We rent FPV quadcopters to flying schools and film crews, and the renters crash them every week. I need our own frame for a 5-inch (127 mm props) freestyle quad, 3,000 a year. We fit the electronics ourselves. A bent arm has to be swapped in the field in ten minutes, with the boards left in place. The weight budget leaves 206 g for the frame. It has to drop into our cases, so bare and with nothing folded it gets 260 x 230 x 65 mm high. Aim for $70 to make, tooling apart.

What goes on it: four 35 g motors of 15 N each, on four M3 screws on a 16 mm circle. No motor should lift more than 0.5 mm at full thrust, or the tune suffers. Controller stack, up to 20 mm tall, on 30.5 or 20 mm squares (M3). Video unit, up to 14 mm tall, on 20 or 25.5 mm (M2) or 30.5 mm (M3) squares. A 15 g flight camera, 20 mm wide, two M2 screws a side 16 mm apart, set anywhere from 15 to 30 degrees up. A 160 g action camera with the usual two-finger M5 fitting. A 350 g battery under a 20 mm strap. A 10 g GPS module, 20 x 20 x 6 mm, that can be set level for anything from hover to 25 degrees nose down. One SMA antenna and three with 3 to 3.5 mm stems. Everything sees 7 g at full thrust, and the boards need screening from grass at the sides.

The work goes to a small machining and moulding shop. They can't cut carbon or glass fibre sheet, and they don't print rubbery plastics, so design around that.

The designer's answer:

## What the loads come to

Each motor pulls 15 N. At 7 g the battery presses with 0.35 × 7 × 9.81 = 24 N and the action camera with 11 N. Crashes are harder than flight and have no fixed figure, so the parts that hit first must either yield or come off easily.

Lengths below are from the middle of the four motors, nose negative. Heights are from the deck, the top of the bottom plate.

## Where the props and boards go

| Choice | Taken | Alternative | Why it loses |
|---|---|---|---|
| Motor pattern, 230 mm diagonal | Wide X, 144 × 179 mm | Square, 163 × 163 mm | A point of the side cover at x -59, 24 mm out, would be 61.5 mm from the motor, inside the 63.5 mm prop radius in plan |
| Boards | Video unit behind the controller | Video unit on top of it | 20 + 14 = 34 mm of bay instead of 23 makes the frame 66 mm high; the limit is 65 |
| Arms | Four loose arms | Arms in one piece with the bottom plate | One bent arm scraps the plate and brings the boards out |
| Arm pattern | One arm, turned over for two corners | Left and right arms | Two programs and two spares to stock, against the cost aim |

With the wide X, props one behind the other clear by 144 - 127 = 17 mm. They clear the covers by 3.4 mm in plan.

The battery lies on top. The flight camera sits in a metal cage in the nose, with the action camera above it. Antennas and GPS go on the tail.

## Arms that slide out

An arm stands free for 79 mm between motor and plate edge. It is 5 mm thick, 11.6 mm wide at the neck and 14.8 at the root.

- Stress at the plate edge: 15 × 79 / (14.8 × 5²/6) = 19 MPa.
- Bending, at a mean width of 13.2 mm: 15 × 79³ / (3 × 71,700 × 137.5) = 0.25 mm in 7075-T6 aluminium.
- Phenolic laminate, at about 8,000 MPa, would bend 2.2 mm and miss the 0.5 mm limit.

With carbon and glass sheet ruled out, the arms are 7075-T6. That costs weight: about 24 g an arm.

The roots lie between the bottom and middle plates with 0.1 mm between neighbours. Two M3 screws from below hold each arm. One runs into a press nut in the middle plate, the other into a standoff. The root is forked, 7.4 mm wide, round the 5.7 mm heads of the stack screws. Take out two screws and the arm slides outward under the side cover.

## Plates

The bottom plate is 2.5 mm thick, the middle and top plates 2 mm. The bottom plate is 7075-T6, for the sake of crashes. The other two are phenolic laminate, because aluminium of the same thickness is about twice as dense, and the arms already take 97 g of the 206. A 5 mm spacer, also of laminate, fills the gap behind the arms.

The top plate narrows to 29.6 mm for the strap. With the battery's 24 N taken as a point load midway between standoffs 60 mm apart, it sees 360 / (29.6 × 2²/6) = 18 MPa.

## Three tilts set by hand

**Flight camera.** Silicone dampers fill the gap between camera and cheeks. The camera's screws pass through curved slots, 12 degrees either way from 23, which gives 11 to 35 degrees. The screw heads press on silicone, so the camera never touches the cheeks.

**Action camera.** With its centre taken 25 mm from the bolt, it needs 11 × 0.025 = 0.28 N m. Four faces at 5 mm mean radius and a friction of 0.3 need 46 N of clamping, which is little for an M5 bolt. Soft prongs close easily on the fingers.

**GPS tray.** Module and tray, about 13 g, need 0.013 × 7 × 9.81 × 11 mm = 0.01 N m. A pivot screw clamped to 60 N gives 2 × 60 × 0.3 × 2.8 mm = 0.1 N m. The tray stops at 6 degrees tail up and 31.5 degrees tail down.

## Soft tail, clipped covers

The tail bracket and antenna block push down over two 5 mm standoffs in 4.8 mm bores and need no screws. In TPU the outriggers that carry the GPS bend in a tail-first landing. The antenna block has an SMA hole and three slit sockets that nip the stems at 2.9 mm.

Each side cover clips onto two standoffs. A hexagonal tie joins the covers' tail ends, with one M2 screw a side. These screws have a nylon patch and go in dry, because threadlocker cracks polycarbonate.

## Materials and processes

| Pieces | Material | Process | What it asks of the shape |
|---|---|---|---|
| Middle and top plates, spacer | Phenolic laminate | Routed | Inside corners of 1.1 mm radius |
| Bottom plate | Aluminium 7075-T6 | Routed, anodised | Inside corners of 1.1 mm radius |
| Arm | Aluminium 7075-T6 | Routed, anodised | Flat, 0.3 mm chamfers |
| Camera cheeks | Aluminium 7075-T6 | Milled, tapped, anodised | Inside corners of 1.3 mm radius |
| Dampers | Silicone | Moulded | Plug and slots in one piece |
| Battery pad | Silicone | Die cut | Flat, one stroke |
| Side covers | Polycarbonate | Injection moulded | 1.6 mm wall, draft |
| Camera mount, lip guard, tail bracket, antenna block, GPS tray | TPU | Injection moulded | 1 degree draft in general, 0.5 on the tray, none where faces grip; the outriggers and antenna collar still need theirs |

At 3,000 a year moulds are reasonable, and the shop can't print soft parts. The antenna block's sleeves and side sockets lie askew to the mould's slides, so they are drilled afterwards.

Bought parts are aluminium standoffs and tie, broaching press nuts, stainless screws and one lock nut.

## Ways for the wires

Motor wires run along the arms and enter through gaps of about 3 mm between the middle plate and the covers' lower edge. The battery lead rises through the antenna block and a notch in the top plate's tail. The GPS lead leaves by a window in the tray.

## Assembly and service

1. Press ten nuts into the middle plate. Screw bottom plate, spacer and middle plate together.
2. Slide in the arms and fit their clamp screws, then the standoffs.
3. Push the dampers into the cheeks and stand the cheeks on their pegs.
4. Add tail bracket, GPS tray, antenna block and top plate.
5. Only now fit the cheeks' foot screws, once the top plate has lined the cheeks up.
6. Add lip guard, camera mount and battery pad.
7. Clip on the covers after the threadlocker on the M3 screws without a patch has cured.

Each cover comes off after one screw.

The arm screws have a nylon patch and go in dry. Sixteen M3 × 8 screws with a patch come in the box for the motors and reach 3 mm into them. Each spare arm is packed with its six new screws.

## Check against the brief

| Target | Verdict |
|---|---|
| 127 mm props | Met: 17 mm between props, 3.4 mm to the covers |
| 206 g | Missed: about 270 g by estimate, with 10 g of motor screws, 31% over, because of the aluminium arms and bottom plate, and more if that plate must be thicker |
| 260 × 230 × 65 mm | Met: 236 × 208 × 55 mm, with the GPS tray at its longest |
| Motor lift under 0.5 mm | To be tested: 0.25 mm for the arm alone, and the plates add to it; their share has to be worked out before release, and the plates stiffened if the total passes 0.5 mm |
| Battery and camera at 7 g | To be tested as a whole; 18 MPa in the top plate |
| Board heights and hole patterns | Met but for the strap: 21.5 mm over the press nuts, which leaves 1.5 mm for it, and its thickness isn't given (a thicker one needs longer standoffs); 18.7 mm for the video unit, under the covers' tie; all patterns drilled |
| Flight camera 15 to 30 degrees | Met by the slots: 11 to 35; room for the camera's corners is to be tested, as its height isn't given |
| GPS level from hover to 25 degrees nose down | Met: 6 up to 31.5 down; its friction is to be tested |
| Motor, action camera and antenna fittings | Met by size; the grip on the antenna stems is to be tested |
| Arm swap in ten minutes | To be tested: two arm screws and the motor's four, boards and covers stay; fresh threadlocker would have to be kept off the covers and takes hours to cure, so all six have a nylon patch instead and are new at each swap |
| Grass kept off the boards | Missed at the video unit: behind x 52 the covers' lower edge climbs from 18 to 28 mm and leaves the unit's rear half, 7 to 21 mm high, open at the sides; the covers must reach down to the middle plate there. To be tested elsewhere: sides covered, with vents and wire gaps |
| $70 | Not costed; served by one arm for four corners, routed flat plates and push-fit tail parts; the shop has to price it before moulds are ordered |

The plates are the weak link in a crash. I estimate that a bottom plate of laminate would be near its breaking stress at about 100 N on each motor seat, where the arm's shank sees 100 × 79 / (14.8 × 5²/6) = 128 MPa, well below the yield of 7075-T6. A plate cracked unseen could drop the quad on someone on its next flight. So the bottom plate is 7075-T6 too, at 42 g instead of 21. The model's 2.5 mm isn't yet worked out for crashes: the thickness it needs, and whether the middle plate holds until the arm bends, have to be worked out and crash-tested. Schools should stock bottom plates as well as arms.

The tray holds only a 20 mm GPS module; an 18 mm one would fall out.

Even 4 mm arms would save only 19 g, and lift 0.49 mm before the plates give. Can the battery or electronics shed the 64 g or more, or will you accept a heavier frame?

Please hold the release of the model that follows until the covers screen the whole video unit, the outriggers and antenna collar have their draft, the weight is settled, the motor lift is worked out with the plates' share, and the plates have passed the crash test.

design.py (build123d, millimetres) builds the pieces and their assembly, and ends with product, the parts list, where each made piece names the folder of its shop programs. Its other words: bodies: what moves as one, the first standing still; joins: how the copies of a body hold; joints: a tree, each at 0 in the pose drawn; holds_by: the pair that keeps a setting, or hand, or load; stops: copies that meet at the end of a range; order: each copy with the way it comes from, and how far; show: about six seconds of the product at work; carries: the load of its use; yearly: how many are made in a year; spec: the ratings, loads, sizes and flows of such a product; tools: tool points with their payload. Part 1 of 2:

FILE: design.py
"""Frame of a 5-inch FPV quadcopter, as it is sold: without motors, boards, camera or battery.

The nose is -x and the left side -y. Heights are measured from the deck, the top of the bottom plate.
Outlines are given for one half, as (x, distance from the centre line).
"""

import functools
import math

from build123d import *


# ---- Plates and levels
BOTTOM_T, ARM_T, MIDDLE_T, TOP_T, PAD_T = 2.5, 5, 2, 2, 2
STANDOFF_L = 23
STANDOFF_D, STANDOFF_THREAD = 5, 8
BUTTON_HEAD_H = 1.65  # ISO 7380 M3; the frame stands on these heads and on the lip guard
DECK = BUTTON_HEAD_H + BOTTOM_T
MIDDLE_TOP = ARM_T + MIDDLE_T
ROOF = MIDDLE_TOP + STANDOFF_L
ROOF_TOP = ROOF + TOP_T
INSIDE_R, ARM_INSIDE_R, OUTSIDE_R = 1.1, 1.3, 0.6  # corners of routed outlines, for cutters of 2 and 2.5
EDGE_BREAK = 0.2  # cut on the outlines of the plates, where straps and wires pass, and not drawn
M2, M3, M2_CLEAR, M3_CLEAR = 2, 3, 2.2, 3.2
PITCH = {M2: 0.4, M3: 0.5}
FLUSH_HEAD_D = 5
PRESS_NUT_HOLE, PRESS_NUT_D, PRESS_NUT_H, PRESS_NUT_SHANK = 4.2, 5.6, 1.5, 1.5  # broaching nut for laminate, KFS2-M3
PRESS_NUT_GRIP = 0.08  # its knurl, 4.7 across, cuts its own splines in the hole; it is drawn as a plain tight shank
M3_NUT_AF, M3_NUT_HEX, M3_NUT_H, M3_NUT_COLLAR = 5.5, 2.4, 4, (2.6, 2.2)  # ISO 10511, with a nylon insert
LEAD_IN = 0.3
DRAFT = 1
THROUGH = 60  # a cut that passes right through
UPWARD, FROM_LEFT, FROM_RIGHT = (180, 0, 0), (90, 0, 0), (-90, 0, 0)  # the ways that screws go in
ABOVE, BELOW = (Align.CENTER, Align.CENTER, Align.MIN), (Align.CENTER, Align.CENTER, Align.MAX)

# ---- Screw stations
STANDOFF_AT = (30, 18.2)
REAR_STANDOFF_AT = (84, 9.7)
ARM_NUT_AT = (18, 23)
SPACER_NUT_AT = (35.5, 6)  # ahead of the video transmitter
CAGE_W = 14
CAGE_TOP_X = (-77.5, -59.7)
CAGE_RAIL_X, CAGE_FOOT_X = -66, -91  # these screws draw each cheek straight onto the top and bottom plates
PEG_AT, PEG_D, PEG_L, PEG_HOLE = (-85.5, 14.6), 3, 2.2, 3.1  # locates the cheek's foot and takes the shear of a crash
STUD_AT, STUD_D = (-89.5, 7.5), 3.2  # the lip guard buttons into the bottom plate
STACK_LARGE, STACK_SMALL = 30.5, 20  # flight controller patterns, M3
STACK_ACCESS = 5.9  # the heads of the stack screws pass through the bottom plate
VIDEO_X, VIDEO_HALF = 57.5, 18.3
VIDEO_PATTERNS = ((20, M2_CLEAR), (25.5, M2_CLEAR), (30.5, M3_CLEAR))  # video transmitter patterns: square, hole

# ---- Arm, about its motor: (along the arm, across it toward the waist)
DIAGONAL, MOTOR_BEARING, ARM_SWEEP = 230, 51.2, 54
MOTOR_X = DIAGONAL / 2 * math.cos(math.radians(MOTOR_BEARING))
MOTOR_Y = DIAGONAL / 2 * math.sin(math.radians(MOTOR_BEARING))
MOTOR_CIRCLE, MOTOR_RELIEF = 16, 6  # 2207 motor: four M3 on a 16 circle
PAD_HALF, NOTCH_HALF, NECK_HALF, SHANK_HALF = 10.1, 8.6, 5.8, 7.4
PAD_FLANK = [(3.7, PAD_HALF), (2.5, NOTCH_HALF), (-1.8, NOTCH_HALF), (-3, PAD_HALF), (-9.6, PAD_HALF)]
ARM_TIP = [(14.6, -PAD_HALF), (19.2, -5.5), (10.2, PAD_HALF)]
NECK_AT, NECK_R, SHANK_AT = -14.6, 8, -78
TIP_SLOT, TIP_SLOT_W = ((8.4, 1.2), (11.5, -4.2)), 2.7
ARM_CHAMFER = 0.3
ROOT_GAP = 0.05  # from each centre plane to the butting faces
WAIST, HIP, HIP_R = (5.5, 18), (16.8, 29), 2
ROOT_WAIST_SIDE = [HIP, (ROOT_GAP, 12.7), (ROOT_GAP, 4)]  # frame coordinates
ROOT_END_SIDE = [(10, ROOT_GAP), (13, ROOT_GAP), (24, 13), (31.2, 14.5), (34, 18.4), (34, 21)]  # frame coordinates; slides out past the skirt
FORK_END, FORK_MID, FORK_W, FORK_R = -93.6, 2.8, 7.4, 3.2  # clears the stack screws, so that the arm slides out

# ---- Bottom plate, middle plate and rear spacer
CLAMP_EDGE = [(-34, 21), (-33, 23.7), (-HIP[0], HIP[1]), (-WAIST[0], WAIST[1]), WAIST, HIP, (33, 23.7), (34.6, VIDEO_HALF)]
VIDEO_EDGE = [(46, VIDEO_HALF), (48.5, 13.3), (66, 13.1), (70.3, VIDEO_HALF), (75.6, VIDEO_HALF)]
NOSE_EDGE = [(-94.8, 9), (-96, 13.5), (-93.7, 17.3), (-85, 18.8), (-82.4, 17.3), (-79.5, 14.2), (-43, 14.2), (-39, 18)]
TAIL_EDGE = [(76.8, 14), (86.3, 13.8), (90.5, 6.5), (93, 5.5), (96, 1.5)]
PRONG_EDGE = [(76.3, 13.6), (68, 6.8), (63.5, 6.8), (62.5, 8.3), (60, 8.3), (59, 6.8), (47, 6.8), (44, 3.5)]
SPACER_FRONT = [(31.5, 8), (35.2, 12), (38.9, VIDEO_HALF)]
CAMERA_WINDOW = [(-79, 1.8), (-71, 1.8), (-65, 7.6), (-77, 7.6)]
NOSE_WINDOW = [(-52, 3), (-48, 8), (-41, 8), (-37, 3)]
VIDEO_WINDOW = [(47, 2.5), (50, 5), (60, 5), (63, 2.5)]

# ---- Top plate and battery pad
STRAP_EDGE = [(-18.6, 14.8), (18.6, 14.8)]  # the battery straps, 20 wide, pass between this waist and the panels
TOP_EDGE = [(-78.5, 5.5), (-80.6, 8.5), (-80.6, 17.4), (-66.7, 18.3), (-65.3, 17.1), (-55, 17.3), (-35.6, 18.6),
            (-34.3, 21.5), (-25, 22), *STRAP_EDGE, (25, 22), (34.3, 21.7), (37.3, 16.5), (73, 15), (89, 14.3),
            (92.7, 7.5), (92.5, 5.8), (82.5, 3.8)]
TOP_WINDOW = [(-55.2, 0), (-53, 3.7), (-33.3, 5.7), (-30.5, 0)]
TOP_POCKET, TOP_POCKET_DEPTH = [(-50.3, 7.6), (-35.8, 8.6), (-38.7, 14.4), (-48.3, 11.8)], 0.6
PAD_EDGE = [(-30.3, 0), (-35.5, 9.5), (-35.3, 12.5), (-34, 14.2), (-26.5, 14.9), (-25, 17.7), (-22, 18.6), *STRAP_EDGE,
            (22, 18.6), (25.5, 18.3), (27, 14.9), (32, 14.5), (35, 17.3), (37.3, 16.4), (73, 15), (81.3, 4.8),
            (81.3, 3.4), (79.6, 2)]
PAD_FRONT_SLOT = [(-25.5, 3), (25.5, 3), (29.8, 11.3), (24.5, 11.6), (20.8, 7.6), (-20.8, 7.6), (-24.5, 11.6), (-29.8, 11.3)]
PAD_REAR_SLOT = [(33.2, 3), (77, 3), (71.7, 9.4), (36.7, 10.2)]
PAD_CORNER_R = 0.5

# ---- Camera cheek and damper, as (x, height)
CHEEK_IN, CHEEK_OUT, CHEEK_BOSS, CHEEK_RECESS, CHEEK_R = 12.5, 17, 11, 1, 1.3
CHEEK_BROW = [(-94.3, 18.3), (-89.4, 29.8), (-82.4, 31.3)]
CHEEK_CHIN = [(-93.5, 0), (-96.8, 5.5), (-97.2, 10.2)]
CHEEK_JAW = [(-88.8, 7.9), (-83.6, 0.8)]
CHEEK_BAR = [(-85, 16.2), (-67.5, 13.5), (-68.5, 10.6), (-85.5, 13.1)]
CHEEK_THROAT = [(-92.8, 16.6), (-94.6, 11.3)]
CHEEK_EDGE = [*CHEEK_BROW, (-80.9, ROOF), (-56, ROOF), (-56, 25.3), (-62.7, 23.8), (-66, 20), (-63.8, 15.8), (-64.8, 14),
              *CHEEK_BAR[1:], *CHEEK_JAW, (-83.6, 0), *CHEEK_CHIN, *CHEEK_THROAT[::-1]]
CHEEK_WINDOW = [CHEEK_BAR[0], (-80.3, 24.2), (-72, 24.9), (-68.3, 20.9), (-69.3, 13.8)]
CHIN_CREST = [(-98, 9.9), (-90, 13.2), (-87.6, 12.3)]
RAIL_CREST = [(-54, 26.7), (-67.3, 25.2)]
CHEEK_LANDS = [  # what stands at full thickness
    [(-97, 17), (-91, 33), (-54, 33), *RAIL_CREST, (-69.3, 26.8), (-83.5, 25.2), (-88.3, 18.4)],
    [(-99, -3), *CHIN_CREST, (-88.3, 8), (-80.6, -3)],
    [(-84.2, 16.3), (-67, 13.7), (-68, 10.2), (-85, 12.8)],
]
CHEEK_BEVELS = [  # edge, depth of the 45 degree facet
    (CHEEK_BROW, 1.4), (CHEEK_CHIN[:2], 0.9), (CHIN_CREST, CHEEK_RECESS), (CHEEK_JAW, 1.1), (CHEEK_BAR[:2], 1.6), ([CHEEK_THROAT[0], (-94, 13)], 1.5),
    (RAIL_CREST, CHEEK_RECESS),
]
CHEEK_BOSSES = [  # on the inner face, round the tapped holes
    [(-81, 33), (-81, 24.1), (-72, 24.9), (-67.5, 22.2), (-54, 22.2), (-54, 33)],
    [(-99, -3), (-99, 9.6), (-87.3, 9.6), (-87.3, -3)],
]
RAIL_THREAD, RAIL_DRILL, FOOT_THREAD = 4.8, 8, 6.4
CAMERA_W = 20  # FPV camera with two M2 screws a side, 16 apart; these draw the dampers in on one of 19
CAMERA_AT, CAMERA_SCREW_R, CAMERA_TILT, CAMERA_SWING = (-78.3, 13), 8, 23, 12
DAMPER_EDGE = [(-86.8, 0.4), (-74.2, 0.4), (-67, 11), (-66.8, 21), (-72, 24.6), (-80.5, 23.9), (-86.8, 17)]
DAMPER_PLUG_H, DAMPER_GRIP = 3, 0.25  # the plug is larger than the window by the grip, all round
DAMPER_TAB = [(-86.5, 7.6), (-82.2, 1.8), (-74.3, 1.8), (-69.1, 10.3), (-84.1, 12.5)]

# ---- Side panel: points are (x, height) or (x, height, distance from the centre line), but (x, distance) in SOLE_FLANGE and PANEL_RIM
PANEL_WALL, PANEL_DROP, PANEL_INSET, PANEL_DRAFT = 1.6, 0.7, 1.2, 1
PANEL_FOOT, PANEL_REACH = 10, 27  # between these distances from the centre line
PANEL_BLANK = (190, 70)  # length and height of the block that the facets are cut from
PANEL_PLANES = [  # a point of the plane, and how the wall moves out along x and with height
    ((0, 10, 25.5), 0, -0.12), ((-66, 10, 20.6), 0.085, 0), ((51, 15, 25), -0.24, -0.22), ((0, 27, 23.4), 0, -1.6),
]
PANEL_SOLE = 0.2
SOLE_FLANGE, SOLE_FLANGE_T = [(-62.5, 14.6), (-44, 14.6), (-40.5, 24), (-63.2, 24)], 1.4  # closes the gap to the bottom plate
PANEL_EDGE = [(-63.8, PANEL_SOLE), (-66.4, 2), (-64.8, 4.5), (-68, 7.7), (-67.5, 9.8), (-64.5, 11.3), (-56, 25), (-57.3, 27.3),
              (-55, ROOF_TOP), (71, ROOF_TOP), (73.6, 28.4), (51.6, 18.3), (51.8, 16), (48, 9.3), (40, 8.6), (32.5, 8.5),
              (30.5, 10.5), (14, 10.3), (12, 7.2), (-11.5, 7.2), (-13.5, 10.3), (-22, 10), (-25.5, 10.8), (-28, 10.8),
              (-29, 9.4), (-36.3, 8.8), (-37.9, 6), (-41, PANEL_SOLE)]
PANEL_RIM = [(-75, 17.7), (-55, 17.7), (-35.8, 18.9), (-34.5, 21.8), (-24.8, 22.3), (-20.8, 17.8), (-14.5, 19.8), (15.5, 19.8),
             (20.8, 17.8), (24.8, 22.3), (34.5, 22), (37.4, 17), (42.5, 20.4), (55.5, 19.3), (59.5, 17.4), (65, 15.6), (80, 15.2)]
PANEL_BULGES = [  # hollow: front shoulder, rear shoulder, belt, skirt, blade
    [(-46.2, 33, 19.8), (-24, 33, 23), (-19.8, 33, 17.6), (-44.3, 30.3, 23.3), (-26, 30.2, 25), (-48.5, 29.5, 18.5),
     (-44.5, 25.5, 22), (-25, 22.5, 23.6), (-14, 29, 19.6), (-15.8, 26.8, 23.2)],
    [(20.8, 33, 17.6), (24.5, 33, 22.7), (35.3, 33, 22.3), (37.7, 33, 17), (24, 30.7, 24.3), (37.6, 30, 24), (19.5, 26, 25.6),
     (22, 19.8, 25.3), (14.3, 27, 23.1), (15.6, 29.2, 19.5), (42.5, 26.8, 23.2), (41.5, 29.2, 19.5), (38, 19, 24.1), (20.5, 19, 24.1)],
    [(-17, 13.2, 25.3), (32, 20, 25.2), (-23, 13.2, 24.1), (33.4, 21.3, 24), (-12, 8.9, 26.5), (30.5, 12.6, 26.5),
     (-13, 5, 25.4), (32, 8, 25.4), (-24, 9, 23.9), (35.5, 13, 24.8)],
    [(-62, -1, 21.3), (-40, -1, 23.1), (-59.5, 5.4, 23), (-38.5, 5.7, 24.2), (-58, 7, 21), (-36, 7, 22.9), (-65, -1, 20.4), (-36, -1, 22.9)],
    [(-26, 30, 24.8), (-16.6, 27, 24.4), (-12.3, 24, 25.2), (-6, 16.3, 24.9), (-23.5, 25, 23.4), (-10.2, 23.6, 23.6), (-17.5, 22.5, 23.8)],
]
NOSE_WEDGE = [(-64.3, 9.5, 20.5), (-57.5, 7.6, 21.1), (-63.3, 3, 20.6), (-62.6, 7.6, 22.8)]
FIN_Z, FIN_PITCH, FIN_T, FIN_OUT, FIN_SHOULDER = 12.3, 6.5, 1.2, 26, 24
FIN_SPANS = [(-63.3, -59, -38.5, -27), (-58.8, -55, -38.5, -23), (-54.5, -50.5, -40, -26)]  # start, shoulder, crest, end
PANEL_RIDGES, RIDGE_H, RIDGE_W = [((43, 16), (48.3, 19)), ((49.5, 20.7), (62, 26.5)), ((45.3, 26), (51, 16.5))], 0.4, 0.8
PANEL_VENTS = [
    [(-47.8, 20.3), (-47.3, 22.3), (-45.3, 22.3), (-45.8, 20.3)],
    [(-54.3, 13.8), (-53, 15.6), (-50.8, 15.6), (-52.1, 13.8)],
    [(-24.9, 23.7), (-23, 23.7), (-19.2, 19.9), (-20.4, 15.6), (-22.9, 15.6), (-21.7, 19.9)],
    [(33.9, 20.9), (35.3, 19.8), (39.3, 10.9), (38.3, 10.4), (35.6, 13.2), (33.7, 18)],
    [(-66.4, 8), (-65.6, 9.3), (-64.4, 8.7), (-65, 7.2)],
]
TIE_AT, TIE_L, TIE_AF, TIE_THREAD = (65.5, 27.7), 30, 4, 6  # hexagon standoff M2
TIE_JAWS, TIE_JAW_GAP, TIE_JAW_L = (7.2, 4.2), 3.2, 2.5  # two vee jaws on each panel locate the tie and keep it from turning
TIE_PLAY, TIE_JAW_FLARE = 0.1, 3
TIE_BOSS_D, TIE_SEAT = 4.6, 19.5
CLIP_Z, CLIP_H, CLIP_W, CLIP_TIP = 18, 7, 7.2, 15.8
CLIP_MOUTH, CLIP_BORE, CLIP_THROAT = 4.4, 4.9, 4.1  # the jaws stay sprung on the standoff
CLIP_RIB_W, CLIP_RIB_TIP = 1, 20  # a rib between the jaws ends at the bore and seats on the standoff when the panel is pressed
TONGUE_T, TONGUE_PLAY = 1.4, 0.2
TONGUES = [  # x, height, length, tip: one under the top plate and two on the middle plate keep the panel from sliding
    (-40.5, ROOF - TONGUE_PLAY - TONGUE_T / 2, 9, 16.5), *[(x, MIDDLE_TOP + TONGUE_PLAY + TONGUE_T / 2, 4, 20.2) for x in (-9, 9)],
]

# ---- Action camera mount: GoPro three-prong fitting for an M5 bolt
MOUNT_EDGE = [(-79, 5.5), (-83.2, 9.5), (-80.7, 17.6), (-66.7, 18.5), (-65.3, 17.3), (-56, 17.3), (-53.8, 11), (-56.3, 7)]
MOUNT_T, MOUNT_SLOPE = 3.6, 6
PLINTH_H, PLINTH_W, PLINTH_FOOT_X, PLINTH_TOP_X = 2.8, 21.8, (-78.8, -56.4), (-75.6, -57.9)
PLINTH_STEP, PLINTH_CORNER = [(-75.6, 38), (-75, 39.3), (-72.5, 39.3), (-72.2, 38)], 2
PRONG_CORNERS, PRONG_RADII = [(-76.2, 48.7), (-66.8, 52.7)], [2, 6.5]
PRONGS_W, MID_PRONG, PRONG_GAP = 17.8, 3, 3.1
MOUNT_BOLT_AT, MOUNT_BOLT_D, FINGER_R, GAP_FLOOR = (-68.8, 44.8), 5.2, 8, 41
M5_NUT_AF, M5_NUT_DEPTH = 8, 1.5
MOUNT_CORE_X, MOUNT_CORE, MOUNT_CORE_H = -61, (2.6, 15), 4.5  # hollows the heel of the prongs from below

# ---- Lip guard
GUARD_EDGE = [(-97.4, 8), (-98.2, 11), (-94.8, 18.6), (-85.3, 20.7), (-82.6, 16.3), (-82.6, 9), (-86, 5)]
GUARD_LIP, GUARD_LIP_TOP, GUARD_BEVEL = [(-97.3, 7.5), (-95, 7.5)], 1, 1  # covers the edge of the plate
GUARD_HOLE = 6  # the heads of the cage screws lie in it, and bear on the plate
BARB_D, BARB_TIP, BARB_H = 4, 2.4, 1.8

# ---- Tail bracket, antenna block and GPS tray
SLEEVE_BORE = 4.8  # stretches over the standoff and grips it
SLEEVE_SPLIT = 15
COLUMN_PLAN = [(77.4, 10), (80, 13.4), (84, 13.8), (88, 13.2), (90.3, 10)]
COLUMN_SIDE = [(77.6, 0), (77.6, 1.6), (80, SLEEVE_SPLIT), (88.3, SLEEVE_SPLIT), (90.3, 7), (90.3, 0)]
COLUMN_POCKET, COLUMN_POCKET_FLOOR = [(82.7, 8), (84, 2.7), (85.2, 1.1), (89, 2), (87.1, 8)], 13.1
LEAD_WAY_W, LEAD_WAY_FLOOR, LEAD_WAY_END = 10.6, 4, 92.3  # for the battery and antenna leads
LUG_IN, LUG_OUT = 7.5, 11
OUTRIGGER_PLAN = [(84, 13.8), (88.5, 13.3), (107, 16), (110, LUG_OUT), (120, LUG_OUT), (120, LUG_IN), (109.3, LUG_IN), (106.3, 12),
                  (96, 10.3), (93.7, 7.2), (88, 7.2)]
OUTRIGGER_HUMP, HUMP_BEVEL = [(98.5, 10.5), (107, 8)], 0.9
LUG_STEP = [(109.5, 7), (111.6, 7.2), (112.2, 6)]
BEAK = [(116.3, 0), (119.3, 2.6), (119.3, 5.2), (118, 6)]
OUTRIGGER_SIDE = [(84, 0), (84, 8.6), (96.3, 7.2), *OUTRIGGER_HUMP, *LUG_STEP, *BEAK[::-1]]
AERIAL_AT, AERIAL_D, AERIAL_MOUTH, AERIAL_TAPER = (101.5, 4.4), 3.8, 5.6, 2.4  # holes for the receiver's antenna
PIVOT_AT = (114.3, 3)
LUG_BORE, KNUCKLE_BORE = 3, 3.1  # close on the screw, so that the tray cannot ride over its stops
PIVOT_SEAT, PIVOT_SEAT_W = 10, 5.9  # a channel in each lug takes the screw's head, or the nut, which stands out for a spanner
TRAY_TILT, TRAY_UP, TRAY_DOWN = 20, -26, 11.5  # its floor lands flat on the steps of the lugs, and on their beaks
TRAY_L, TRAY_W, TRAY_H, TRAY_WALL, TRAY_CORNER, TRAY_DRAFT = 23.4, 22.4, 8.8, 1.1, 1, 0.5
KNUCKLE_R, KNUCKLE_PLAY, TRAY_RISE = 4, 0.05, 4.5  # the outriggers spring: the pivot screw takes up the play and sets the friction
GPS_W, GPS_H = 20, 6  # GPS module of 20 x 20 x 6: the walls stretch as it is pushed in, and the lips close over it
TRAY_MOUTH, TRAY_LIP_L = 18.4, 14
LIP_LEAD_IN, LIP_LAND = 0.9, 0.4  # a ramp on top of each lip
TRAY_RIB_W, TRAY_RIB_Y = 1, 6.5  # two ribs on each end wall centre the module
TRAY_WINDOW, TRAY_SILL = (11, 3.6), 1.5  # for the module's plug
COLLAR_PLAN = [(74, 14.2), (88.8, 14.2), (93.2, 7)]
COLLAR_SIDE = [(80, SLEEVE_SPLIT), (78.2, 20), (74.5, ROOF), (93.2, ROOF), (91, 19.4), (87.8, 17.8), (88.3, SLEEVE_SPLIT)]
COLLAR_POCKET, COLLAR_POCKET_DEPTH = [(80.2, 21.2), (84.3, 20.6), (85.5, 25.3), (81.3, 25.5)], 0.9
COLLAR_GROOVE = [(77, 28.6), (79.8, 26.8), (88.3, 26.8), (88.3, 28.6)]
COLLAR_WAIST = [(77, 20.8), (78.5, 14), (83.5, 14), (82.5, 19.1)]
COLLAR_FLUTE = [(86.4, 21.5), (87.5, 21.5), (89.1, 25.8), (88, 25.8)]
HEAD_CORNERS = [(98.8, 3.1, 36.5), (103.1, 7.6, 35), (115.4, 5, 30.3), (93.3, 4.5, 32.3), (93.3, 7.5, 30), (89.5, 10.5, 19.4),
                (100.5, 7, 19.4), (111.8, 4.6, 21)]  # (x, half width, height)
HEAD_LEDGE, HEAD_LEDGE_Z, HEAD_LEDGE_T = [(87.5, 13.5), (100.6, 7.6)], 18.4, 1.2
HEAD_TILT, HEAD_AT = 21, (109.9, 32.4)
SMA_D, STEM_OFFSET = 6.5, 8.8  # SMA bulkhead hole; the middle socket stands ahead of it
SMA_AF, SMA_WALL = 8.2, 3  # the jack's hexagon of 8 sits in a pocket under the hole
STEM_MOUTH, STEM_NIP, STEM_NIP_L, STEM_RELIEF = 3.7, 2.9, 7, 3.5  # the nip stretches over antenna stems of 3 to 3.5
SLIT_W, SLIT_DEPTH = 1, 4.5  # as wide as a blade of the mould
HEAD_GROOVE = [(-7.4, 6.7), (6.5, 4.5), (6.5, 9), (-7.4, 9)]
HEAD_GROOVE_AT, HEAD_GROOVE_H = -2.4, 2.5
SOCKET_AT, SOCKET_RAKE, SOCKET_SPLAY, SOCKET_L, SOCKET_DEPTH = (98.3, 10.6, 32.2), 27, 24, 12.5, 20
SOCKET_PLAN = [(-3.4, 3), (-3.4, -1.6), (-1.8, -3.2), (3.3, -3.2), (3.3, 3)]


def whole(half):
    """A symmetric outline from its one half."""
    return [*half, *[(x, -y) for x, y in reversed(half) if y]]


def flipped(points):
    return [(x, -y) for x, y in reversed(points)]


def pair(x, y):
    return [(x, -y), (x, y)]


def four(x, y):
    return [*pair(-x, y), *pair(x, y)]


def side_plane(distance):
    """The plane at that distance on the left side; its axes are x and height, and it faces outward."""
    return Plane.XZ.offset(distance)


def shape(points, plane=Plane.XY, convex=0, concave=0, special=None):
    """A polygon on a plane, with radii at its convex and concave corners; special: {corner: radius}."""
    ring = list(zip(points, points[1:] + points[:1]))
    if sum(a[0] * b[1] - a[1] * b[0] for a, b in ring) < 0:
        points = points[::-1]
    radii = []
    for a, b, c in zip(points[-1:] + points, points, points[1:] + points[:1]):
        turn = (b[0] - a[0]) * (c[1] - b[1]) - (b[1] - a[1]) * (c[0] - b[0])
        radii.append((special or {}).get(b, convex if turn > 0 else concave) if abs(turn) > 1e-6 else 0)
    with BuildSketch(plane) as sketch:
        with BuildLine():
            FilletPolyline(*points, radius=radii, close=True) if any(radii) else Polyline(*points, close=True)
        make_face()
    return sketch.sketch


def drafted(points, outer, inner, draft):
    """The sections of a prism across the left side, which narrows inward by the draft."""
    shrink = (outer - inner) * math.tan(math.radians(draft))
    corners = [Vector(p) for p in points]
    sense = math.copysign(1, sum(a.cross(b).Z for a, b in zip(corners, corners[1:] + corners[:1])))
    small = []
    for a, b, c in zip(corners[-1:] + corners, corners, corners[1:] + corners[:1]):
        m, n = ((q - p).normalized().rotate(Axis.Z, 90 * sense) for p, q in ((a, b), (b, c)))
        small.append(tuple(b + (m + n) * (shrink / (1 + m.dot(n))))[:2])
    return [shape(points, side_plane(outer)), shape(small, side_plane(inner))]


def routed(points, special=None):
    return shape(points, convex=OUTSIDE_R, concave=INSIDE_R, special=special)


def window(points, plane=Plane.XY):
    return shape(points, plane, convex=INSIDE_R)


def on_arm(x, y):
    """A point of the frame's rear right quarter, in the coordinates of the arm that lies there."""
    point = Vector(x - MOTOR_X, y - MOTOR_Y).rotate(Axis.Z, -ARM_SWEEP)
    return (point.X, point.Y)


def video_holes():
    return [((VIDEO_X + x, y), hole) for square, hole in VIDEO_PATTERNS for x, y in four(square / 2, square / 2)]


ARM_NUTS, STANDOFFS, REAR_STANDOFFS = four(*ARM_NUT_AT), four(*STANDOFF_AT), pair(*REAR_STANDOFF_AT)
STACK_NUTS, SMALL_STACK = four(STACK_LARGE / 2, STACK_LARGE / 2), four(STACK_SMALL / 2, STACK_SMALL / 2)
SPACER_NUTS = pair(*SPACER_NUT_AT)
CAGE_TOP = [at for x in CAGE_TOP_X for at in pair(x, CAGE_W)]
CAGE_RAILS, CAGE_FEET = pair(CAGE_RAIL_X, CAGE_W), pair(CAGE_FOOT_X, CAGE_W)
FLUSH_HEADS = STANDOFFS + REAR_STANDOFFS + CAGE_RAILS
HIPS = {corner: HIP_R for corner in four(*HIP)}


def make_arm():
    """One arm for all four corners: it is turned over for the front right and the rear left."""
    neck = [(NECK_AT, NECK_HALF), (SHANK_AT, SHANK_HALF)]
    root = [on_arm(*corner) for corner in ROOT_WAIST_SIDE + ROOT_END_SIDE]
    fork = [(FORK_END + FORK_W / 2, FORK_MID + side * FORK_W / 2) for side in (1, -1)]
    prongs = [root[2], (root[2][0], fork[0][1]), *fork, (root[3][0], fork[1][1])]
    corners = [*ARM_TIP, *PAD_FLANK, *neck, *root[:2], *prongs, *root[3:], *flipped(PAD_FLANK + neck)]
    radii = {neck[0]: NECK_R, (NECK_AT, -NECK_HALF): NECK_R, fork[0]: FORK_R, fork[1]: FORK_R, root[0]: HIP_R}
    slot_a, slot_b = (Vector(end) for end in TIP_SLOT)
    with BuildPart() as arm:
        extrude(shape(corners, convex=OUTSIDE_R, concave=ARM_INSIDE_R, special=radii), ARM_T)
        chamfer([edge for face in arm.faces().filter_by(Plane.XY) for edge in face.edges()], ARM_CHAMFER)
        with BuildSketch():
            SlotCenterPoint((slot_a + slot_b) / 2, slot_b, TIP_SLOT_W)
        extrude(amount=ARM_T, mode=Mode.SUBTRACT)
        Hole(MOTOR_RELIEF / 2)
        with PolarLocations(MOTOR_CIRCLE / 2, 4, start_angle=45):
            Hole(M3_CLEAR / 2)
        with Locations(on_arm(*ARM_NUT_AT), on_arm(*STANDOFF_AT)):
            Hole(M3_CLEAR / 2)
    return arm.part


def make_bottom_plate():
    with BuildPart() as plate:
        extrude(routed(whole(NOSE_EDGE + CLAMP_EDGE + VIDEO_EDGE + TAIL_EDGE), HIPS), BOTTOM_T)
        for corners in (CAMERA_WINDOW, flipped(CAMERA_WINDOW), whole(NOSE_WINDOW), whole(VIDEO_WINDOW)):
            extrude(window(corners), BOTTOM_T, mode=Mode.SUBTRACT)
        with Locations(*ARM_NUTS, *STANDOFFS, *REAR_STANDOFFS, *SPACER_NUTS, *CAGE_FEET):
            Hole(M3_CLEAR / 2)
        with Locations(*pair(*PEG_AT)):
            Hole(PEG_HOLE / 2)
        with Locations(*pair(*STUD_AT)):
            Hole(STUD_D / 2)
        with Locations(*STACK_NUTS, *SMALL_STACK):
            Hole(STACK_ACCESS / 2)
        for at, hole in video_holes():
            with Locations(at):
                Hole(hole / 2)
    return plate.part


def make_middle_plate():
    with BuildPart() as plate:
        extrude(routed(whole(CLAMP_EDGE + VIDEO_EDGE + PRONG_EDGE), HIPS), MIDDLE_T)
        with Locations(*ARM_NUTS, *STACK_NUTS, *SPACER_NUTS):
            Hole(PRESS_NUT_HOLE / 2)
        with Locations(*STANDOFFS, *SMALL_STACK):
            Hole(M3_CLEAR / 2)
        for at, hole in video_holes():
            with Locations(at):
                Hole(hole / 2)
    return plate.part


def make_rear_spacer():
    """Fills the gap between the plates behind the arms, under the video transmitter."""
    with BuildPart() as spacer:
        extrude(routed(whole(SPACER_FRONT + VIDEO_EDGE + PRONG_EDGE)), ARM_T)
        with Locations(*SPACER_NUTS):
            Hole(M3_CLEAR / 2)
        for at, hole in video_holes():
            with Locations(at):
                Hole(hole / 2)
    return spacer.part


def make_top_plate():
    with BuildPart() as plate:
        extrude(routed(whole(TOP_EDGE)), TOP_T)
        extrude(window(whole(TOP_WINDOW)), TOP_T, mode=Mode.SUBTRACT)
        for pocket in (TOP_POCKET, flipped(TOP_POCKET)):
            extrude(window(pocket, Plane.XY.offset(TOP_T)), -TOP_POCKET_DEPTH, mode=Mode.SUBTRACT)
        with Locations(*CAGE_TOP):
            Hole(M3_CLEAR / 2)
        with Locations(*[(x, y, TOP_T) for x, y in FLUSH_HEADS]):
            CounterSinkHole(M3_CLEAR / 2, FLUSH_HEAD_D / 2, counter_sink_angle=90)
    return plate.part


PAD_SLOTS = [PAD_FRONT_SLOT, flipped(PAD_FRONT_SLOT), PAD_REAR_SLOT, flipped(PAD_REAR_SLOT)]


def make_battery_pad():
    with BuildPart() as pad:
        extrude(shape(whole(PAD_EDGE), convex=PAD_CORNER_R, concave=PAD_CORNER_R), PAD_T)
        for slot in PAD_SLOTS:
            extrude(shape(slot, convex=PAD_CORNER_R, concave=PAD_CORNER_R), PAD_T, mode=Mode.SUBTRACT)
    return pad.part


def tap_drill_depth(thread, depth):
    return depth + 3 * PITCH[thread]


def cheek_outline(plane=Plane.XY):
    return shape(CHEEK_EDGE, plane, concave=CHEEK_R)


def cheek_window(plane=Plane.XY):
    return shape(CHEEK_WINDOW, plane, convex=CHEEK_R)


@functools.cache
def make_left_cheek():
    """Aluminium side of the camera cage."""
    floor, tip = CHEEK_OUT - CHEEK_RECESS, 0.02
    with BuildPart() as cheek:
        extrude(cheek_outline(side_plane(CHEEK_IN)), floor - CHEEK_IN)
        for land in CHEEK_LANDS:
            extrude(shape(land, side_plane(floor), concave=CHEEK_R), CHEEK_RECESS)
        for boss in CHEEK_BOSSES:
            extrude(shape(boss, side_plane(CHEEK_BOSS)), CHEEK_IN - CHEEK_BOSS)
        extrude(cheek_outline(side_plane(CHEEK_BOSS)), CHEEK_OUT - CHEEK_BOSS, mode=Mode.INTERSECT)
        extrude(cheek_window(side_plane(CHEEK_BOSS)), CHEEK_OUT - CHEEK_BOSS, mode=Mode.SUBTRACT)
        for edge, depth in CHEEK_BEVELS:
            for a, b in zip(edge, edge[1:]):
                for level, width in ((CHEEK_OUT - depth + tip, tip), (CHEEK_OUT + 0.5, depth + 0.5)):
                    with BuildSketch(side_plane(level)):
                        SlotCenterPoint((Vector(a) + Vector(b)) / 2, b, 2 * width)
                loft(ruled=True, mode=Mode.SUBTRACT)
        with Locations(*[(x, -CAGE_W, ROOF) for x in CAGE_TOP_X]):
            Hole(M3 / 2, depth=RAIL_DRILL)
        for mouth, depth in ((Location((CAGE_RAIL_X, -CAGE_W, ROOF)), RAIL_THREAD), (Location((CAGE_FOOT_X, -CAGE_W, 0), UPWARD), FOOT_THREAD)):
            with Locations(mouth):
                Hole(M3 / 2, depth=depth)
                Hole((M3 - PITCH[M3]) / 2, depth=tap_drill_depth(M3, depth))
        with Locations((PEG_AT[0], -PEG_AT[1], 0)):
            Cylinder(PEG_D / 2, PEG_L, align=BELOW)
        chamfer(cheek.edges().group_by(Axis.Z)[0], LEAD_IN)
    return cheek.part


def make_right_cheek():
    with BuildPart() as cheek:
        add(make_left_cheek())
        mirror(about=Plane.XZ, mode=Mode.REPLACE)
    return cheek.part


@functools.cache
def make_left_damper():
    """Silicone plate between cheek and camera; its plug grips the cheek's window."""
    with BuildPart() as damper:
        extrude(shape(DAMPER_EDGE, side_plane(CAMERA_W / 2), convex=1), CHEEK_IN - CAMERA_W / 2)
        with BuildSketch(side_plane(CHEEK_IN)):
            add(cheek_window())
            offset(amount=DAMPER_GRIP)
            add(shape(DAMPER_TAB, convex=1))
        extrude(amount=DAMPER_PLUG_H)
        chamfer([edge for face in damper.faces().group_by(Axis.Y)[0] for edge in face.edges()], LEAD_IN)
        with BuildSketch(side_plane(0)):
            for middle in (90 - CAMERA_TILT, 270 - CAMERA_TILT):
                with BuildLine(mode=Mode.PRIVATE):
                    arc = CenterArc(CAMERA_AT, CAMERA_SCREW_R, middle - CAMERA_SWING, 2 * CAMERA_SWING)
                SlotArc(arc, M2_CLEAR)
        extrude(amount=CHEEK_OUT, mode=Mode.SUBTRACT)
    return damper.part


def make_right_damper():
    with BuildPart() as damper:
        add(make_left_damper())
        mirror(about=Plane.XZ, mode=Mode.REPLACE)
    return damper.part


def wall_at(x, z):
    """How far the plain wall of the side panel stands from the centre line."""
    return min(w + along * (x - x0) + up * (z - z0) for (x0, z0, w), along, up in PANEL_PLANES)


def facet(points, draft=3):
    """The corners of a faceted boss on the left panel, with flanks that spread inward by the draft."""
    spread = math.tan(math.radians(draft))
    feet = [(x + i * (w - PANEL_FOOT) * spread, -PANEL_FOOT, z + k * (w - PANEL_FOOT) * spread)
            for x, z, w in points for i in (-1, 1) for k in (-1, 1)]
    return [(x, -w, z) for x, z, w in points] + feet


@functools.cache
def panel_body(inner=False):
    """All that lies inboard of the left panel's outer face, or of its inner face."""
    wall, drop, inset = (PANEL_WALL, PANEL_DROP, PANEL_INSET) if inner else (0, 0, 0)
    with BuildPart() as body:
        with Locations((0, 0, ROOF / 2)):
            Box(PANEL_BLANK[0], PANEL_REACH, PANEL_BLANK[1], align=(Align.CENTER, Align.MAX, Align.CENTER))
        for (x, z, w), along, up in PANEL_PLANES:
            split(bisect_by=Plane((x, wall - w, z - drop), z_dir=(along, 1, up)), keep=Keep.TOP)
        for bulge in PANEL_BULGES:
            ends = [min(x for x, _, _ in bulge), max(x for x, _, _ in bulge)]
            narrow = 2 * inset / (ends[1] - ends[0])
            ConvexPolyhedron(facet([(x - (x - sum(ends) / 2) * narrow, z - drop, w - wall) for x, z, w in bulge]))
        if not inner:
            ConvexPolyhedron(facet(NOSE_WEDGE))
            for k, (start, shoulder, crest, end) in enumerate(FIN_SPANS):
                z = FIN_Z + k * FIN_PITCH
                plan = [(start, wall_at(start, z) - 0.2), (shoulder, FIN_SHOULDER), (crest, FIN_OUT), (end, wall_at(end, z) - 0.2)]
                ConvexPolyhedron(facet([(x, z + side * FIN_T / 2, w) for x, w in plan for side in (-1, 1)], draft=5))
            for a, b in PANEL_RIDGES:
                across = (Vector(b) - Vector(a)).normalized().rotate(Axis.Z, 90) * RIDGE_W / 2
                corners = [Vector(end) + across * side for end in (a, b) for side in (-1, 1)]
                ConvexPolyhedron(facet([(p.X, p.Y, wall_at(p.X, p.Y) + RIDGE_H) for p in corners]))
            with BuildSketch(side_plane(TIE_SEAT)):
                with Locations(TIE_AT):
                    Circle(TIE_BOSS_D / 2)
            extrude(amount=TIE_L / 2 - TIE_SEAT - 2, taper=-PANEL_DRAFT)
    return body.part


@functools.cache
def make_left_panel():
    """Faceted cover of the electronics bay: it clips on two standoffs and is screwed to the tie at its tail."""
    rim = [(x, -w) for x, w in PANEL_RIM] + [(PANEL_RIM[-1][0], 1), (PANEL_RIM[0][0], 1)]
    with BuildPart() as fittings:
        for x in (-STANDOFF_AT[0], STANDOFF_AT[0]):
            with BuildSketch(side_plane(CLIP_TIP)):
                with Locations((x, CLIP_Z)):
                    Rectangle(CLIP_W, CLIP_H)
            extrude(amount=PANEL_REACH - CLIP_TIP, taper=-PANEL_DRAFT)
            jaws = [(CLIP_MOUTH / 2 + 0.4, CLIP_TIP - 0.1), (CLIP_MOUTH / 2, CLIP_TIP + 1), (CLIP_THROAT / 2, PANEL_REACH + 1)]
            extrude(shape([(x + r, -w) for r, w in jaws] + [(x - r, -w) for r, w in reversed(jaws)]), ROOF, mode=Mode.SUBTRACT)
            with BuildSketch(side_plane(CLIP_RIB_TIP)):
                with Locations((x, CLIP_Z)):
                    Rectangle(CLIP_RIB_W, CLIP_H)
            extrude(amount=PANEL_REACH - CLIP_RIB_TIP, taper=-PANEL_DRAFT)
            with Locations((x, -STANDOFF_AT[1], ROOF)):
                Hole(CLIP_BORE / 2, depth=ROOF)
        for x, z, length, tip in TONGUES:
            with BuildSketch(side_plane(tip)):
                with Locations((x, z)):
                    Rectangle(length, TONGUE_T)
            extrude(amount=PANEL_REACH - tip, taper=-PANEL_DRAFT)
        ConvexPolyhedron([(x, -w, z) for x, w in SOLE_FLANGE for z in (PANEL_SOLE - 1, PANEL_SOLE + SOLE_FLANGE_T + (w - CHEEK_OUT) / 40)])
        with BuildSketch(side_plane(TIE_L / 2 - TIE_JAW_L)):
            with Locations(TIE_AT):
                Rectangle(*TIE_JAWS)
        extrude(amount=TIE_SEAT - TIE_L / 2 + TIE_JAW_L - 1, taper=-PANEL_DRAFT)
        with BuildSketch(side_plane(TIE_L / 2)):
            with Locations(TIE_AT):
                RegularPolygon((TIE_AF + TIE_PLAY) / 2, 6, major_radius=False)
                Rectangle(TIE_JAW_GAP, 2 * TIE_AF)
        extrude(amount=-TIE_JAW_L, taper=-TIE_JAW_FLARE, mode=Mode.SUBTRACT)
        add(panel_body(), mode=Mode.INTERSECT)
    with BuildPart() as panel:
        add(panel_body())
        add(panel_body(inner=True), mode=Mode.SUBTRACT)
        extrude(shape(rim), THROUGH, both=True, mode=Mode.SUBTRACT)
        add(fittings.part)
        loft(drafted(PANEL_EDGE, PANEL_REACH, PANEL_FOOT, PANEL_DRAFT), ruled=True, mode=Mode.INTERSECT)
        for vent in PANEL_VENTS:
            loft(drafted(vent, PANEL_REACH, CLIP_TIP, -PANEL_DRAFT), ruled=True, mode=Mode.SUBTRACT)
        with Locations(side_plane(TIE_SEAT) * Location(TIE_AT)):
            Hole(M2_CLEAR / 2)
    return panel.part


def make_right_panel():
    with BuildPart() as panel:
        add(make_left_panel())
        mirror(about=Plane.XZ, mode=Mode.REPLACE)
    return panel.part


def make_camera_mount():
    """The soft prongs close on the camera's fingers under its bolt, and give in a crash."""
    base = ROOF_TOP + MOUNT_T
    ledge = base + PLINTH_H
    plinth = [(PLINTH_FOOT_X[0], base), (PLINTH_TOP_X[0], ledge), (PLINTH_TOP_X[1], ledge), (PLINTH_FOOT_X[1], base)]
    plan = [(PLINTH_FOOT_X[0], PLINTH_W / 2 - PLINTH_CORNER), (PLINTH_FOOT_X[0] + PLINTH_CORNER, PLINTH_W / 2), (PLINTH_FOOT_X[1], PLINTH_W / 2)]
    prongs = [plinth[1], *PRONG_CORNERS, plinth[2]]
    with BuildPart() as mount:
        for side in (plinth, PLINTH_STEP):
            extrude(shape(side, Plane.XZ), PLINTH_W / 2, both=True)
        extrude(shape(whole(plan), Plane.XY.offset(base)), 2 * PLINTH_H, taper=DRAFT, mode=Mode.INTERSECT)
        extrude(shape(whole(MOUNT_EDGE), Plane.XY.offset(ROOF_TOP)), MOUNT_T, taper=MOUNT_SLOPE)
        extrude(shape(prongs, Plane.XZ, special=dict(zip(PRONG_CORNERS, PRONG_RADII))), PRONGS_W / 2, both=True)
        with BuildSketch(side_plane(MID_PRONG / 2), side_plane(-MID_PRONG / 2 - PRONG_GAP)):
            with Locations(MOUNT_BOLT_AT):
                Circle(FINGER_R)
            with Locations((MOUNT_BOLT_AT[0], GAP_FLOOR)):
                Rectangle(4 * FINGER_R, 2 * FINGER_R, align=(Align.CENTER, Align.MIN))
        extrude(amount=PRONG_GAP, mode=Mode.SUBTRACT)
        with BuildSketch(side_plane(PRONGS_W / 2)):
            with Locations(MOUNT_BOLT_AT):
                RegularPolygon(M5_NUT_AF / 2, 6, major_radius=False)
        extrude(amount=-M5_NUT_DEPTH, mode=Mode.SUBTRACT)
        with Locations(Plane.XZ * Location(MOUNT_BOLT_AT)):
            Hole(MOUNT_BOLT_D / 2)
        with Locations(*[(x, y, base) for x, y in CAGE_TOP]):
            Hole(M3_CLEAR / 2, depth=MOUNT_T)
        with BuildSketch(Plane.XY.offset(ROOF_TOP)):
            with Locations((MOUNT_CORE_X, 0)):
                Rectangle(*MOUNT_CORE)
        extrude(amount=MOUNT_CORE_H, taper=DRAFT, mode=Mode.SUBTRACT)
    return mount.part


def make_lip_guard():
    """Skid under the nose, on two barbed studs; it carries none of the cage screws' load."""
    with BuildPart() as guard:
        extrude(shape(whole(GUARD_EDGE), convex=OUTSIDE_R), BUTTON_HEAD_H)
        extrude(shape(whole(GUARD_LIP), Plane.XY.offset(BUTTON_HEAD_H)), BOTTOM_T + GUARD_LIP_TOP, taper=DRAFT)
        chamfer(guard.edges().group_by(Axis.Z)[-1].sort_by(Axis.X)[0], GUARD_BEVEL)
        with Locations(*CAGE_FEET):
            Hole(GUARD_HOLE / 2)
        with Locations(*[(x, y, DECK) for x, y in pair(*STUD_AT)]):
            Cylinder(STUD_D / 2, BOTTOM_T, align=BELOW)
            Cone(BARB_D / 2, BARB_TIP / 2, BARB_H, align=ABOVE)
    return guard.part


def sleeve_bores(bottom, top):
    """Bores for the rear standoffs, with a lead-in at the lower end."""
    with BuildPart() as bores:
        with Locations(*[(x, y, bottom) for x, y in REAR_STANDOFFS]):
            Cylinder(SLEEVE_BORE / 2, top - bottom, align=ABOVE)
            Cone(SLEEVE_BORE / 2 + LEAD_IN, SLEEVE_BORE / 2, LEAD_IN, align=ABOVE)
    return bores.part


def make_tail_bracket():
    """Is pushed down the rear standoffs; its two outriggers end in the lugs of the GPS tray, and bend in a tail-first landing."""
    (x0, w0), (x1, w1) = OUTRIGGER_PLAN[1:3]
    a, b = (Vector(x, -w0 - (w1 - w0) * (x - x0) / (x1 - x0), z) for x, z in OUTRIGGER_HUMP)
    with BuildPart() as outrigger:
        extrude(shape(flipped(OUTRIGGER_PLAN)), SLEEVE_SPLIT)
        extrude(shape(OUTRIGGER_SIDE, Plane.XZ), THROUGH, mode=Mode.INTERSECT)
        with BuildSketch(Plane((a + b) / 2, z_dir=b - a, x_dir=(b - a).cross(Vector(0, 0, 1)))):
            RegularPolygon(HUMP_BEVEL, 4)
        extrude(amount=(b - a).length / 2 + HUMP_BEVEL, both=True, mode=Mode.SUBTRACT)
        with Locations(Plane.XZ * Location(AERIAL_AT)):
            Hole(AERIAL_D / 2)
        with Locations(Location((AERIAL_AT[0], -LUG_OUT, AERIAL_AT[1]), FROM_RIGHT)):
            Cone(AERIAL_D / 2, AERIAL_MOUTH / 2, AERIAL_TAPER, mode=Mode.SUBTRACT)
        with Locations((PIVOT_AT[0], -PIVOT_SEAT, 0)):
            Box(PIVOT_SEAT_W, LUG_OUT, THROUGH, align=(Align.CENTER, Align.MAX, Align.CENTER), mode=Mode.SUBTRACT)
    with BuildPart() as bracket:
        extrude(shape(whole(COLUMN_PLAN)), SLEEVE_SPLIT, taper=DRAFT)
        extrude(shape(COLUMN_SIDE, Plane.XZ), THROUGH, both=True, mode=Mode.INTERSECT)
        with Locations((REAR_STANDOFF_AT[0], 0, LEAD_WAY_FLOOR)):
            Box(THROUGH, LEAD_WAY_W, ROOF, align=ABOVE, mode=Mode.SUBTRACT)
        add(outrigger.part)
        mirror(outrigger.part, about=Plane.XZ)
        for side in (-1, 1):
            extrude(shape(COLUMN_POCKET, side_plane(side * COLUMN_POCKET_FLOOR)), side * LUG_OUT, mode=Mode.SUBTRACT)
        add(sleeve_bores(0, SLEEVE_SPLIT), mode=Mode.SUBTRACT)
        with Locations(Plane.XZ * Location(PIVOT_AT)):
            Hole(LUG_BORE / 2)
    return bracket.part


HEAD_TOP = Plane((HEAD_AT[0], 0, HEAD_AT[1])).rotated((0, HEAD_TILT, 0))
MIDDLE_SOCKET = Plane(HEAD_TOP.location * Location((-STEM_OFFSET, 0)))
LEFT_SOCKET = Plane(Location((SOCKET_AT[0], -SOCKET_AT[1], SOCKET_AT[2]), (0, SOCKET_RAKE, 0)) * Rotation(SOCKET_SPLAY, 0, 0))

def stem_bore(socket):
    """The bore of an antenna socket: a lead-in, the nip that grips the stem, and a relief for the rest of it."""
    step = (STEM_RELIEF - STEM_NIP) / 2 * math.tan(math.radians(31))
    with BuildPart() as bore:
        with BuildSketch(Plane(socket.origin, socket.x_dir, -socket.y_dir)):
            Polygon((0, 0), (STEM_MOUTH / 2, 0), (STEM_NIP / 2, (STEM_NIP - STEM_MOUTH) / 2), (STEM_NIP / 2, step - STEM_NIP_L),
                    (STEM_RELIEF / 2, -STEM_NIP_L), (STEM_RELIEF / 2, -SOCKET_DEPTH), (0, -SOCKET_DEPTH), align=None)
        revolve(axis=Axis(socket.origin, socket.z_dir))
    return bore.part


def stem_slit(socket):
    """The slit of an antenna socket, which runs forward, along the top of the head."""
    along = Plane(socket.origin, HEAD_TOP.x_dir, HEAD_TOP.x_dir.cross(socket.z_dir))
    with BuildPart() as slit:
        with Locations(along):
            Box(SOCKET_L, 2 * SLIT_DEPTH, SLIT_W, align=(Align.MAX, Align.CENTER, Align.CENTER))
    return slit.part


def antenna_moulding():
    """The antenna block before its sleeves and side sockets are drilled."""
    with BuildPart() as block:
        extrude(shape(whole(COLLAR_PLAN)), ROOF)
        extrude(shape(COLLAR_SIDE, Plane.XZ), THROUGH, both=True, mode=Mode.INTERSECT)
        ConvexPolyhedron([(x, side * w, z) for x, w, z in HEAD_CORNERS for side in (-1, 1)])
        extrude(shape(whole(HEAD_LEDGE), Plane.XY.offset(HEAD_LEDGE_Z)), HEAD_LEDGE_T)
        extrude(shape(flipped(HEAD_GROOVE), HEAD_TOP.offset(HEAD_GROOVE_AT)), -HEAD_GROOVE_H, mode=Mode.SUBTRACT)
        extrude(shape(SOCKET_PLAN, LEFT_SOCKET), -SOCKET_L)
        add(stem_slit(LEFT_SOCKET), mode=Mode.SUBTRACT)
        for recess in (COLLAR_POCKET, COLLAR_GROOVE, COLLAR_WAIST, COLLAR_FLUTE):
            extrude(shape(recess, side_plane(COLLAR_PLAN[0][1])), -COLLAR_POCKET_DEPTH, mode=Mode.SUBTRACT)
        split(bisect_by=Plane.XZ, keep=Keep.TOP)
        mirror(about=Plane.XZ)
        with Locations((LEAD_WAY_END, 0, 0)):
            Box(THROUGH, LEAD_WAY_W, ROOF, align=(Align.MAX, Align.CENTER, Align.MIN), mode=Mode.SUBTRACT)
        with Locations(HEAD_TOP):
            Hole(SMA_D / 2)
        with BuildSketch(HEAD_TOP.offset(-SMA_WALL)):
            RegularPolygon(SMA_AF / 2, 6, major_radius=False)
        extrude(amount=-THROUGH, mode=Mode.SUBTRACT)
        add(stem_bore(MIDDLE_SOCKET), mode=Mode.SUBTRACT)
        add(stem_slit(MIDDLE_SOCKET), mode=Mode.SUBTRACT)
    return block.part


def make_antenna_block():
    """Sits on the tail bracket, under the top plate: an SMA hole and three slit sockets for antenna stems."""
    with BuildPart() as block:
        add(antenna_moulding())
        add(stem_bore(LEFT_SOCKET), mode=Mode.SUBTRACT)
        mirror(stem_bore(LEFT_SOCKET), about=Plane.XZ, mode=Mode.SUBTRACT)
        add(sleeve_bores(SLEEVE_SPLIT, ROOF), mode=Mode.SUBTRACT)
    return block.part


TRAY_MIDDLE, TRAY_RIM = TRAY_L / 2 - KNUCKLE_R, TRAY_RISE + TRAY_H


def make_gps_tray():
    """Open box with a lip on each wall; built level, about its pivot."""
    depth, mouth = TRAY_H - TRAY_WALL, TRAY_MOUTH / 2
    with BuildPart() as tray:
        with BuildSketch(Plane.XY.offset(TRAY_RIM)) as plan:
            with Locations((TRAY_MIDDLE, 0)):
                Rectangle(TRAY_L, TRAY_W)
            chamfer(plan.vertices(), TRAY_CORNER)
        extrude(amount=-TRAY_H, taper=TRAY_DRAFT)
        with BuildSketch(Plane.XY.offset(TRAY_RIM)) as pocket:
            with Locations((TRAY_MIDDLE, 0)):
                Rectangle(TRAY_L - 2 * TRAY_WALL, TRAY_W - 2 * TRAY_WALL)
            chamfer(pocket.vertices(), TRAY_CORNER / 4)
        extrude(amount=-depth, taper=TRAY_DRAFT, mode=Mode.SUBTRACT)
        for turn, reach in ((0, TRAY_L), (90, TRAY_W), (180, TRAY_L), (270, TRAY_W)):
            wall = (reach - TRAY_WALL) / 2
            section = [(wall, 0), (mouth + LIP_LEAD_IN, 0), (mouth, -LIP_LEAD_IN), (mouth, -LIP_LEAD_IN - LIP_LAND),
                       (GPS_W / 2, GPS_H - depth), (wall, GPS_H - depth)]
            with Locations(Location((TRAY_MIDDLE, 0, TRAY_RIM), (0, 0, turn))):
                ConvexPolyhedron([(x, side * (TRAY_LIP_L / 2 + x - GPS_W / 2), z) for x, z in section for side in (-1, 1)])
                if reach == TRAY_L:
                    with Locations(*[(x, y, -depth) for x, y in pair(GPS_W / 2, TRAY_RIB_Y)]):
                        Box(wall - GPS_W / 2, TRAY_RIB_W, GPS_H, align=(Align.MIN, Align.CENTER, Align.MIN))
        with Locations((-KNUCKLE_R, 0, TRAY_RISE + TRAY_SILL)):
            Box(3 * TRAY_WALL, *TRAY_WINDOW, align=ABOVE, mode=Mode.SUBTRACT)
        with BuildSketch(Plane.XZ):
            Circle(KNUCKLE_R)
            Rectangle(2 * KNUCKLE_R, TRAY_RISE, align=(Align.CENTER, Align.MIN))
            Circle(KNUCKLE_BORE / 2, mode=Mode.SUBTRACT)
        extrude(amount=LUG_IN - KNUCKLE_PLAY, both=True)
        chamfer([edge for edge in tray.edges().filter_by(GeomType.CIRCLE) if edge.radius < KNUCKLE_R / 2], LEAD_IN)
    return tray.part


# ---- Bought parts
def make_button_screw(length, d=M3, head_d=5.7, head_h=BUTTON_HEAD_H, key=2):
    """ISO 7380 form."""
    with BuildPart() as screw:
        with BuildSketch(Plane.XZ):
            with BuildLine():
                Polyline((0.2 * head_d, head_h), (0, head_h), (0, -length), (0.38 * d, -length), (d / 2, 0.12 * d - length),
                         (d / 2, 0), (head_d / 2, 0), (head_d / 2, 0.15 * head_h))
                RadiusArc((head_d / 2, 0.15 * head_h), (0.2 * head_d, head_h), -0.6 * head_d)
            make_face()
        revolve(axis=Axis.Z)
        with BuildSketch(Plane.XY.offset(head_h)):
            RegularPolygon(key / 2, 6, major_radius=False)
        extrude(amount=-0.65 * head_h, mode=Mode.SUBTRACT)
    return screw.part


def make_flush_screw(length=8, key=1.5):
    """Countersunk socket screw with a reduced head, for thin plates."""
    with BuildPart() as screw:
        with BuildSketch(Plane.XZ):
            Polygon((0, 0), (0, -length), (M3 / 2 - LEAD_IN, -length), (M3 / 2, LEAD_IN - length), (M3 / 2, (M3 - FLUSH_HEAD_D) / 2),
                    (FLUSH_HEAD_D / 2, 0), align=None)
        revolve(axis=Axis.Z)
        with BuildSketch():
            RegularPolygon(key / 2, 6, major_radius=False)
        extrude(amount=-1.2, mode=Mode.SUBTRACT)
    return screw.part


def make_press_nut():
    with BuildPart() as nut:
        Cylinder(PRESS_NUT_D / 2, PRESS_NUT_H, align=ABOVE)
        Cylinder((PRESS_NUT_HOLE + PRESS_NUT_GRIP) / 2, PRESS_NUT_SHANK, align=BELOW)
        chamfer(nut.edges().group_by(Axis.Z)[0], LEAD_IN / 2)
        Hole(M3 / 2)
    return nut.part


def tapped_ends(length, thread, depth):
    """The blind threads in both ends of a standoff."""
    with BuildPart() as holes:
        with Locations(Location(), Location((0, 0, length), UPWARD)):
            Cylinder(thread / 2, depth, align=ABOVE)
            Cylinder((thread - PITCH[thread]) / 2, tap_drill_depth(thread, depth), align=ABOVE)
    return holes.part


def make_standoff(length=STANDOFF_L):
    with BuildPart() as standoff:
        Cylinder(STANDOFF_D / 2, length, align=ABOVE)  # its knurl, by which it is held while the screws go in, is not drawn
        chamfer(standoff.edges().filter_by(GeomType.CIRCLE), LEAD_IN)
        add(tapped_ends(length, M3, STANDOFF_THREAD), mode=Mode.SUBTRACT)
    return standoff.part


def make_rear_standoff():
    return make_standoff(ROOF)


def make_panel_tie():
    with BuildPart() as tie:
        with BuildSketch():
            RegularPolygon(TIE_AF / 2, 6, major_radius=False)
        extrude(amount=TIE_L)
        add(tapped_ends(TIE_L, M2, TIE_THREAD), mode=Mode.SUBTRACT)
    return tie.part


def make_pivot_nut():
    with BuildPart() as nut:
        with BuildSketch():
            RegularPolygon(M3_NUT_AF / 2, 6, major_radius=False)
        extrude(amount=M3_NUT_HEX)
        with Locations((0, 0, M3_NUT_HEX)):
            Cone(*M3_NUT_COLLAR, M3_NUT_H - M3_NUT_HEX, align=ABOVE)
        Hole(M3 / 2)
    return nut.part


def at(x, y, z, turn=(0, 0, 0)):
    """A place, measured from the deck."""
    return Location((x, y, DECK + z), turn)


def arm_way(end, side):
    """The way from an arm's root to its motor. end: -1 front, 1 rear; side: -1 left, 1 right."""
    return [end * math.cos(math.radians(ARM_SWEEP)), side * math.sin(math.radians(ARM_SWEEP)), 0]


def arm_place(end, side):
    over = end != side
    return Location(Plane((end * MOTOR_X, side * MOTOR_Y, DECK + ARM_T * over), arm_way(end, side), (0, 0, -1 if over else 1)))
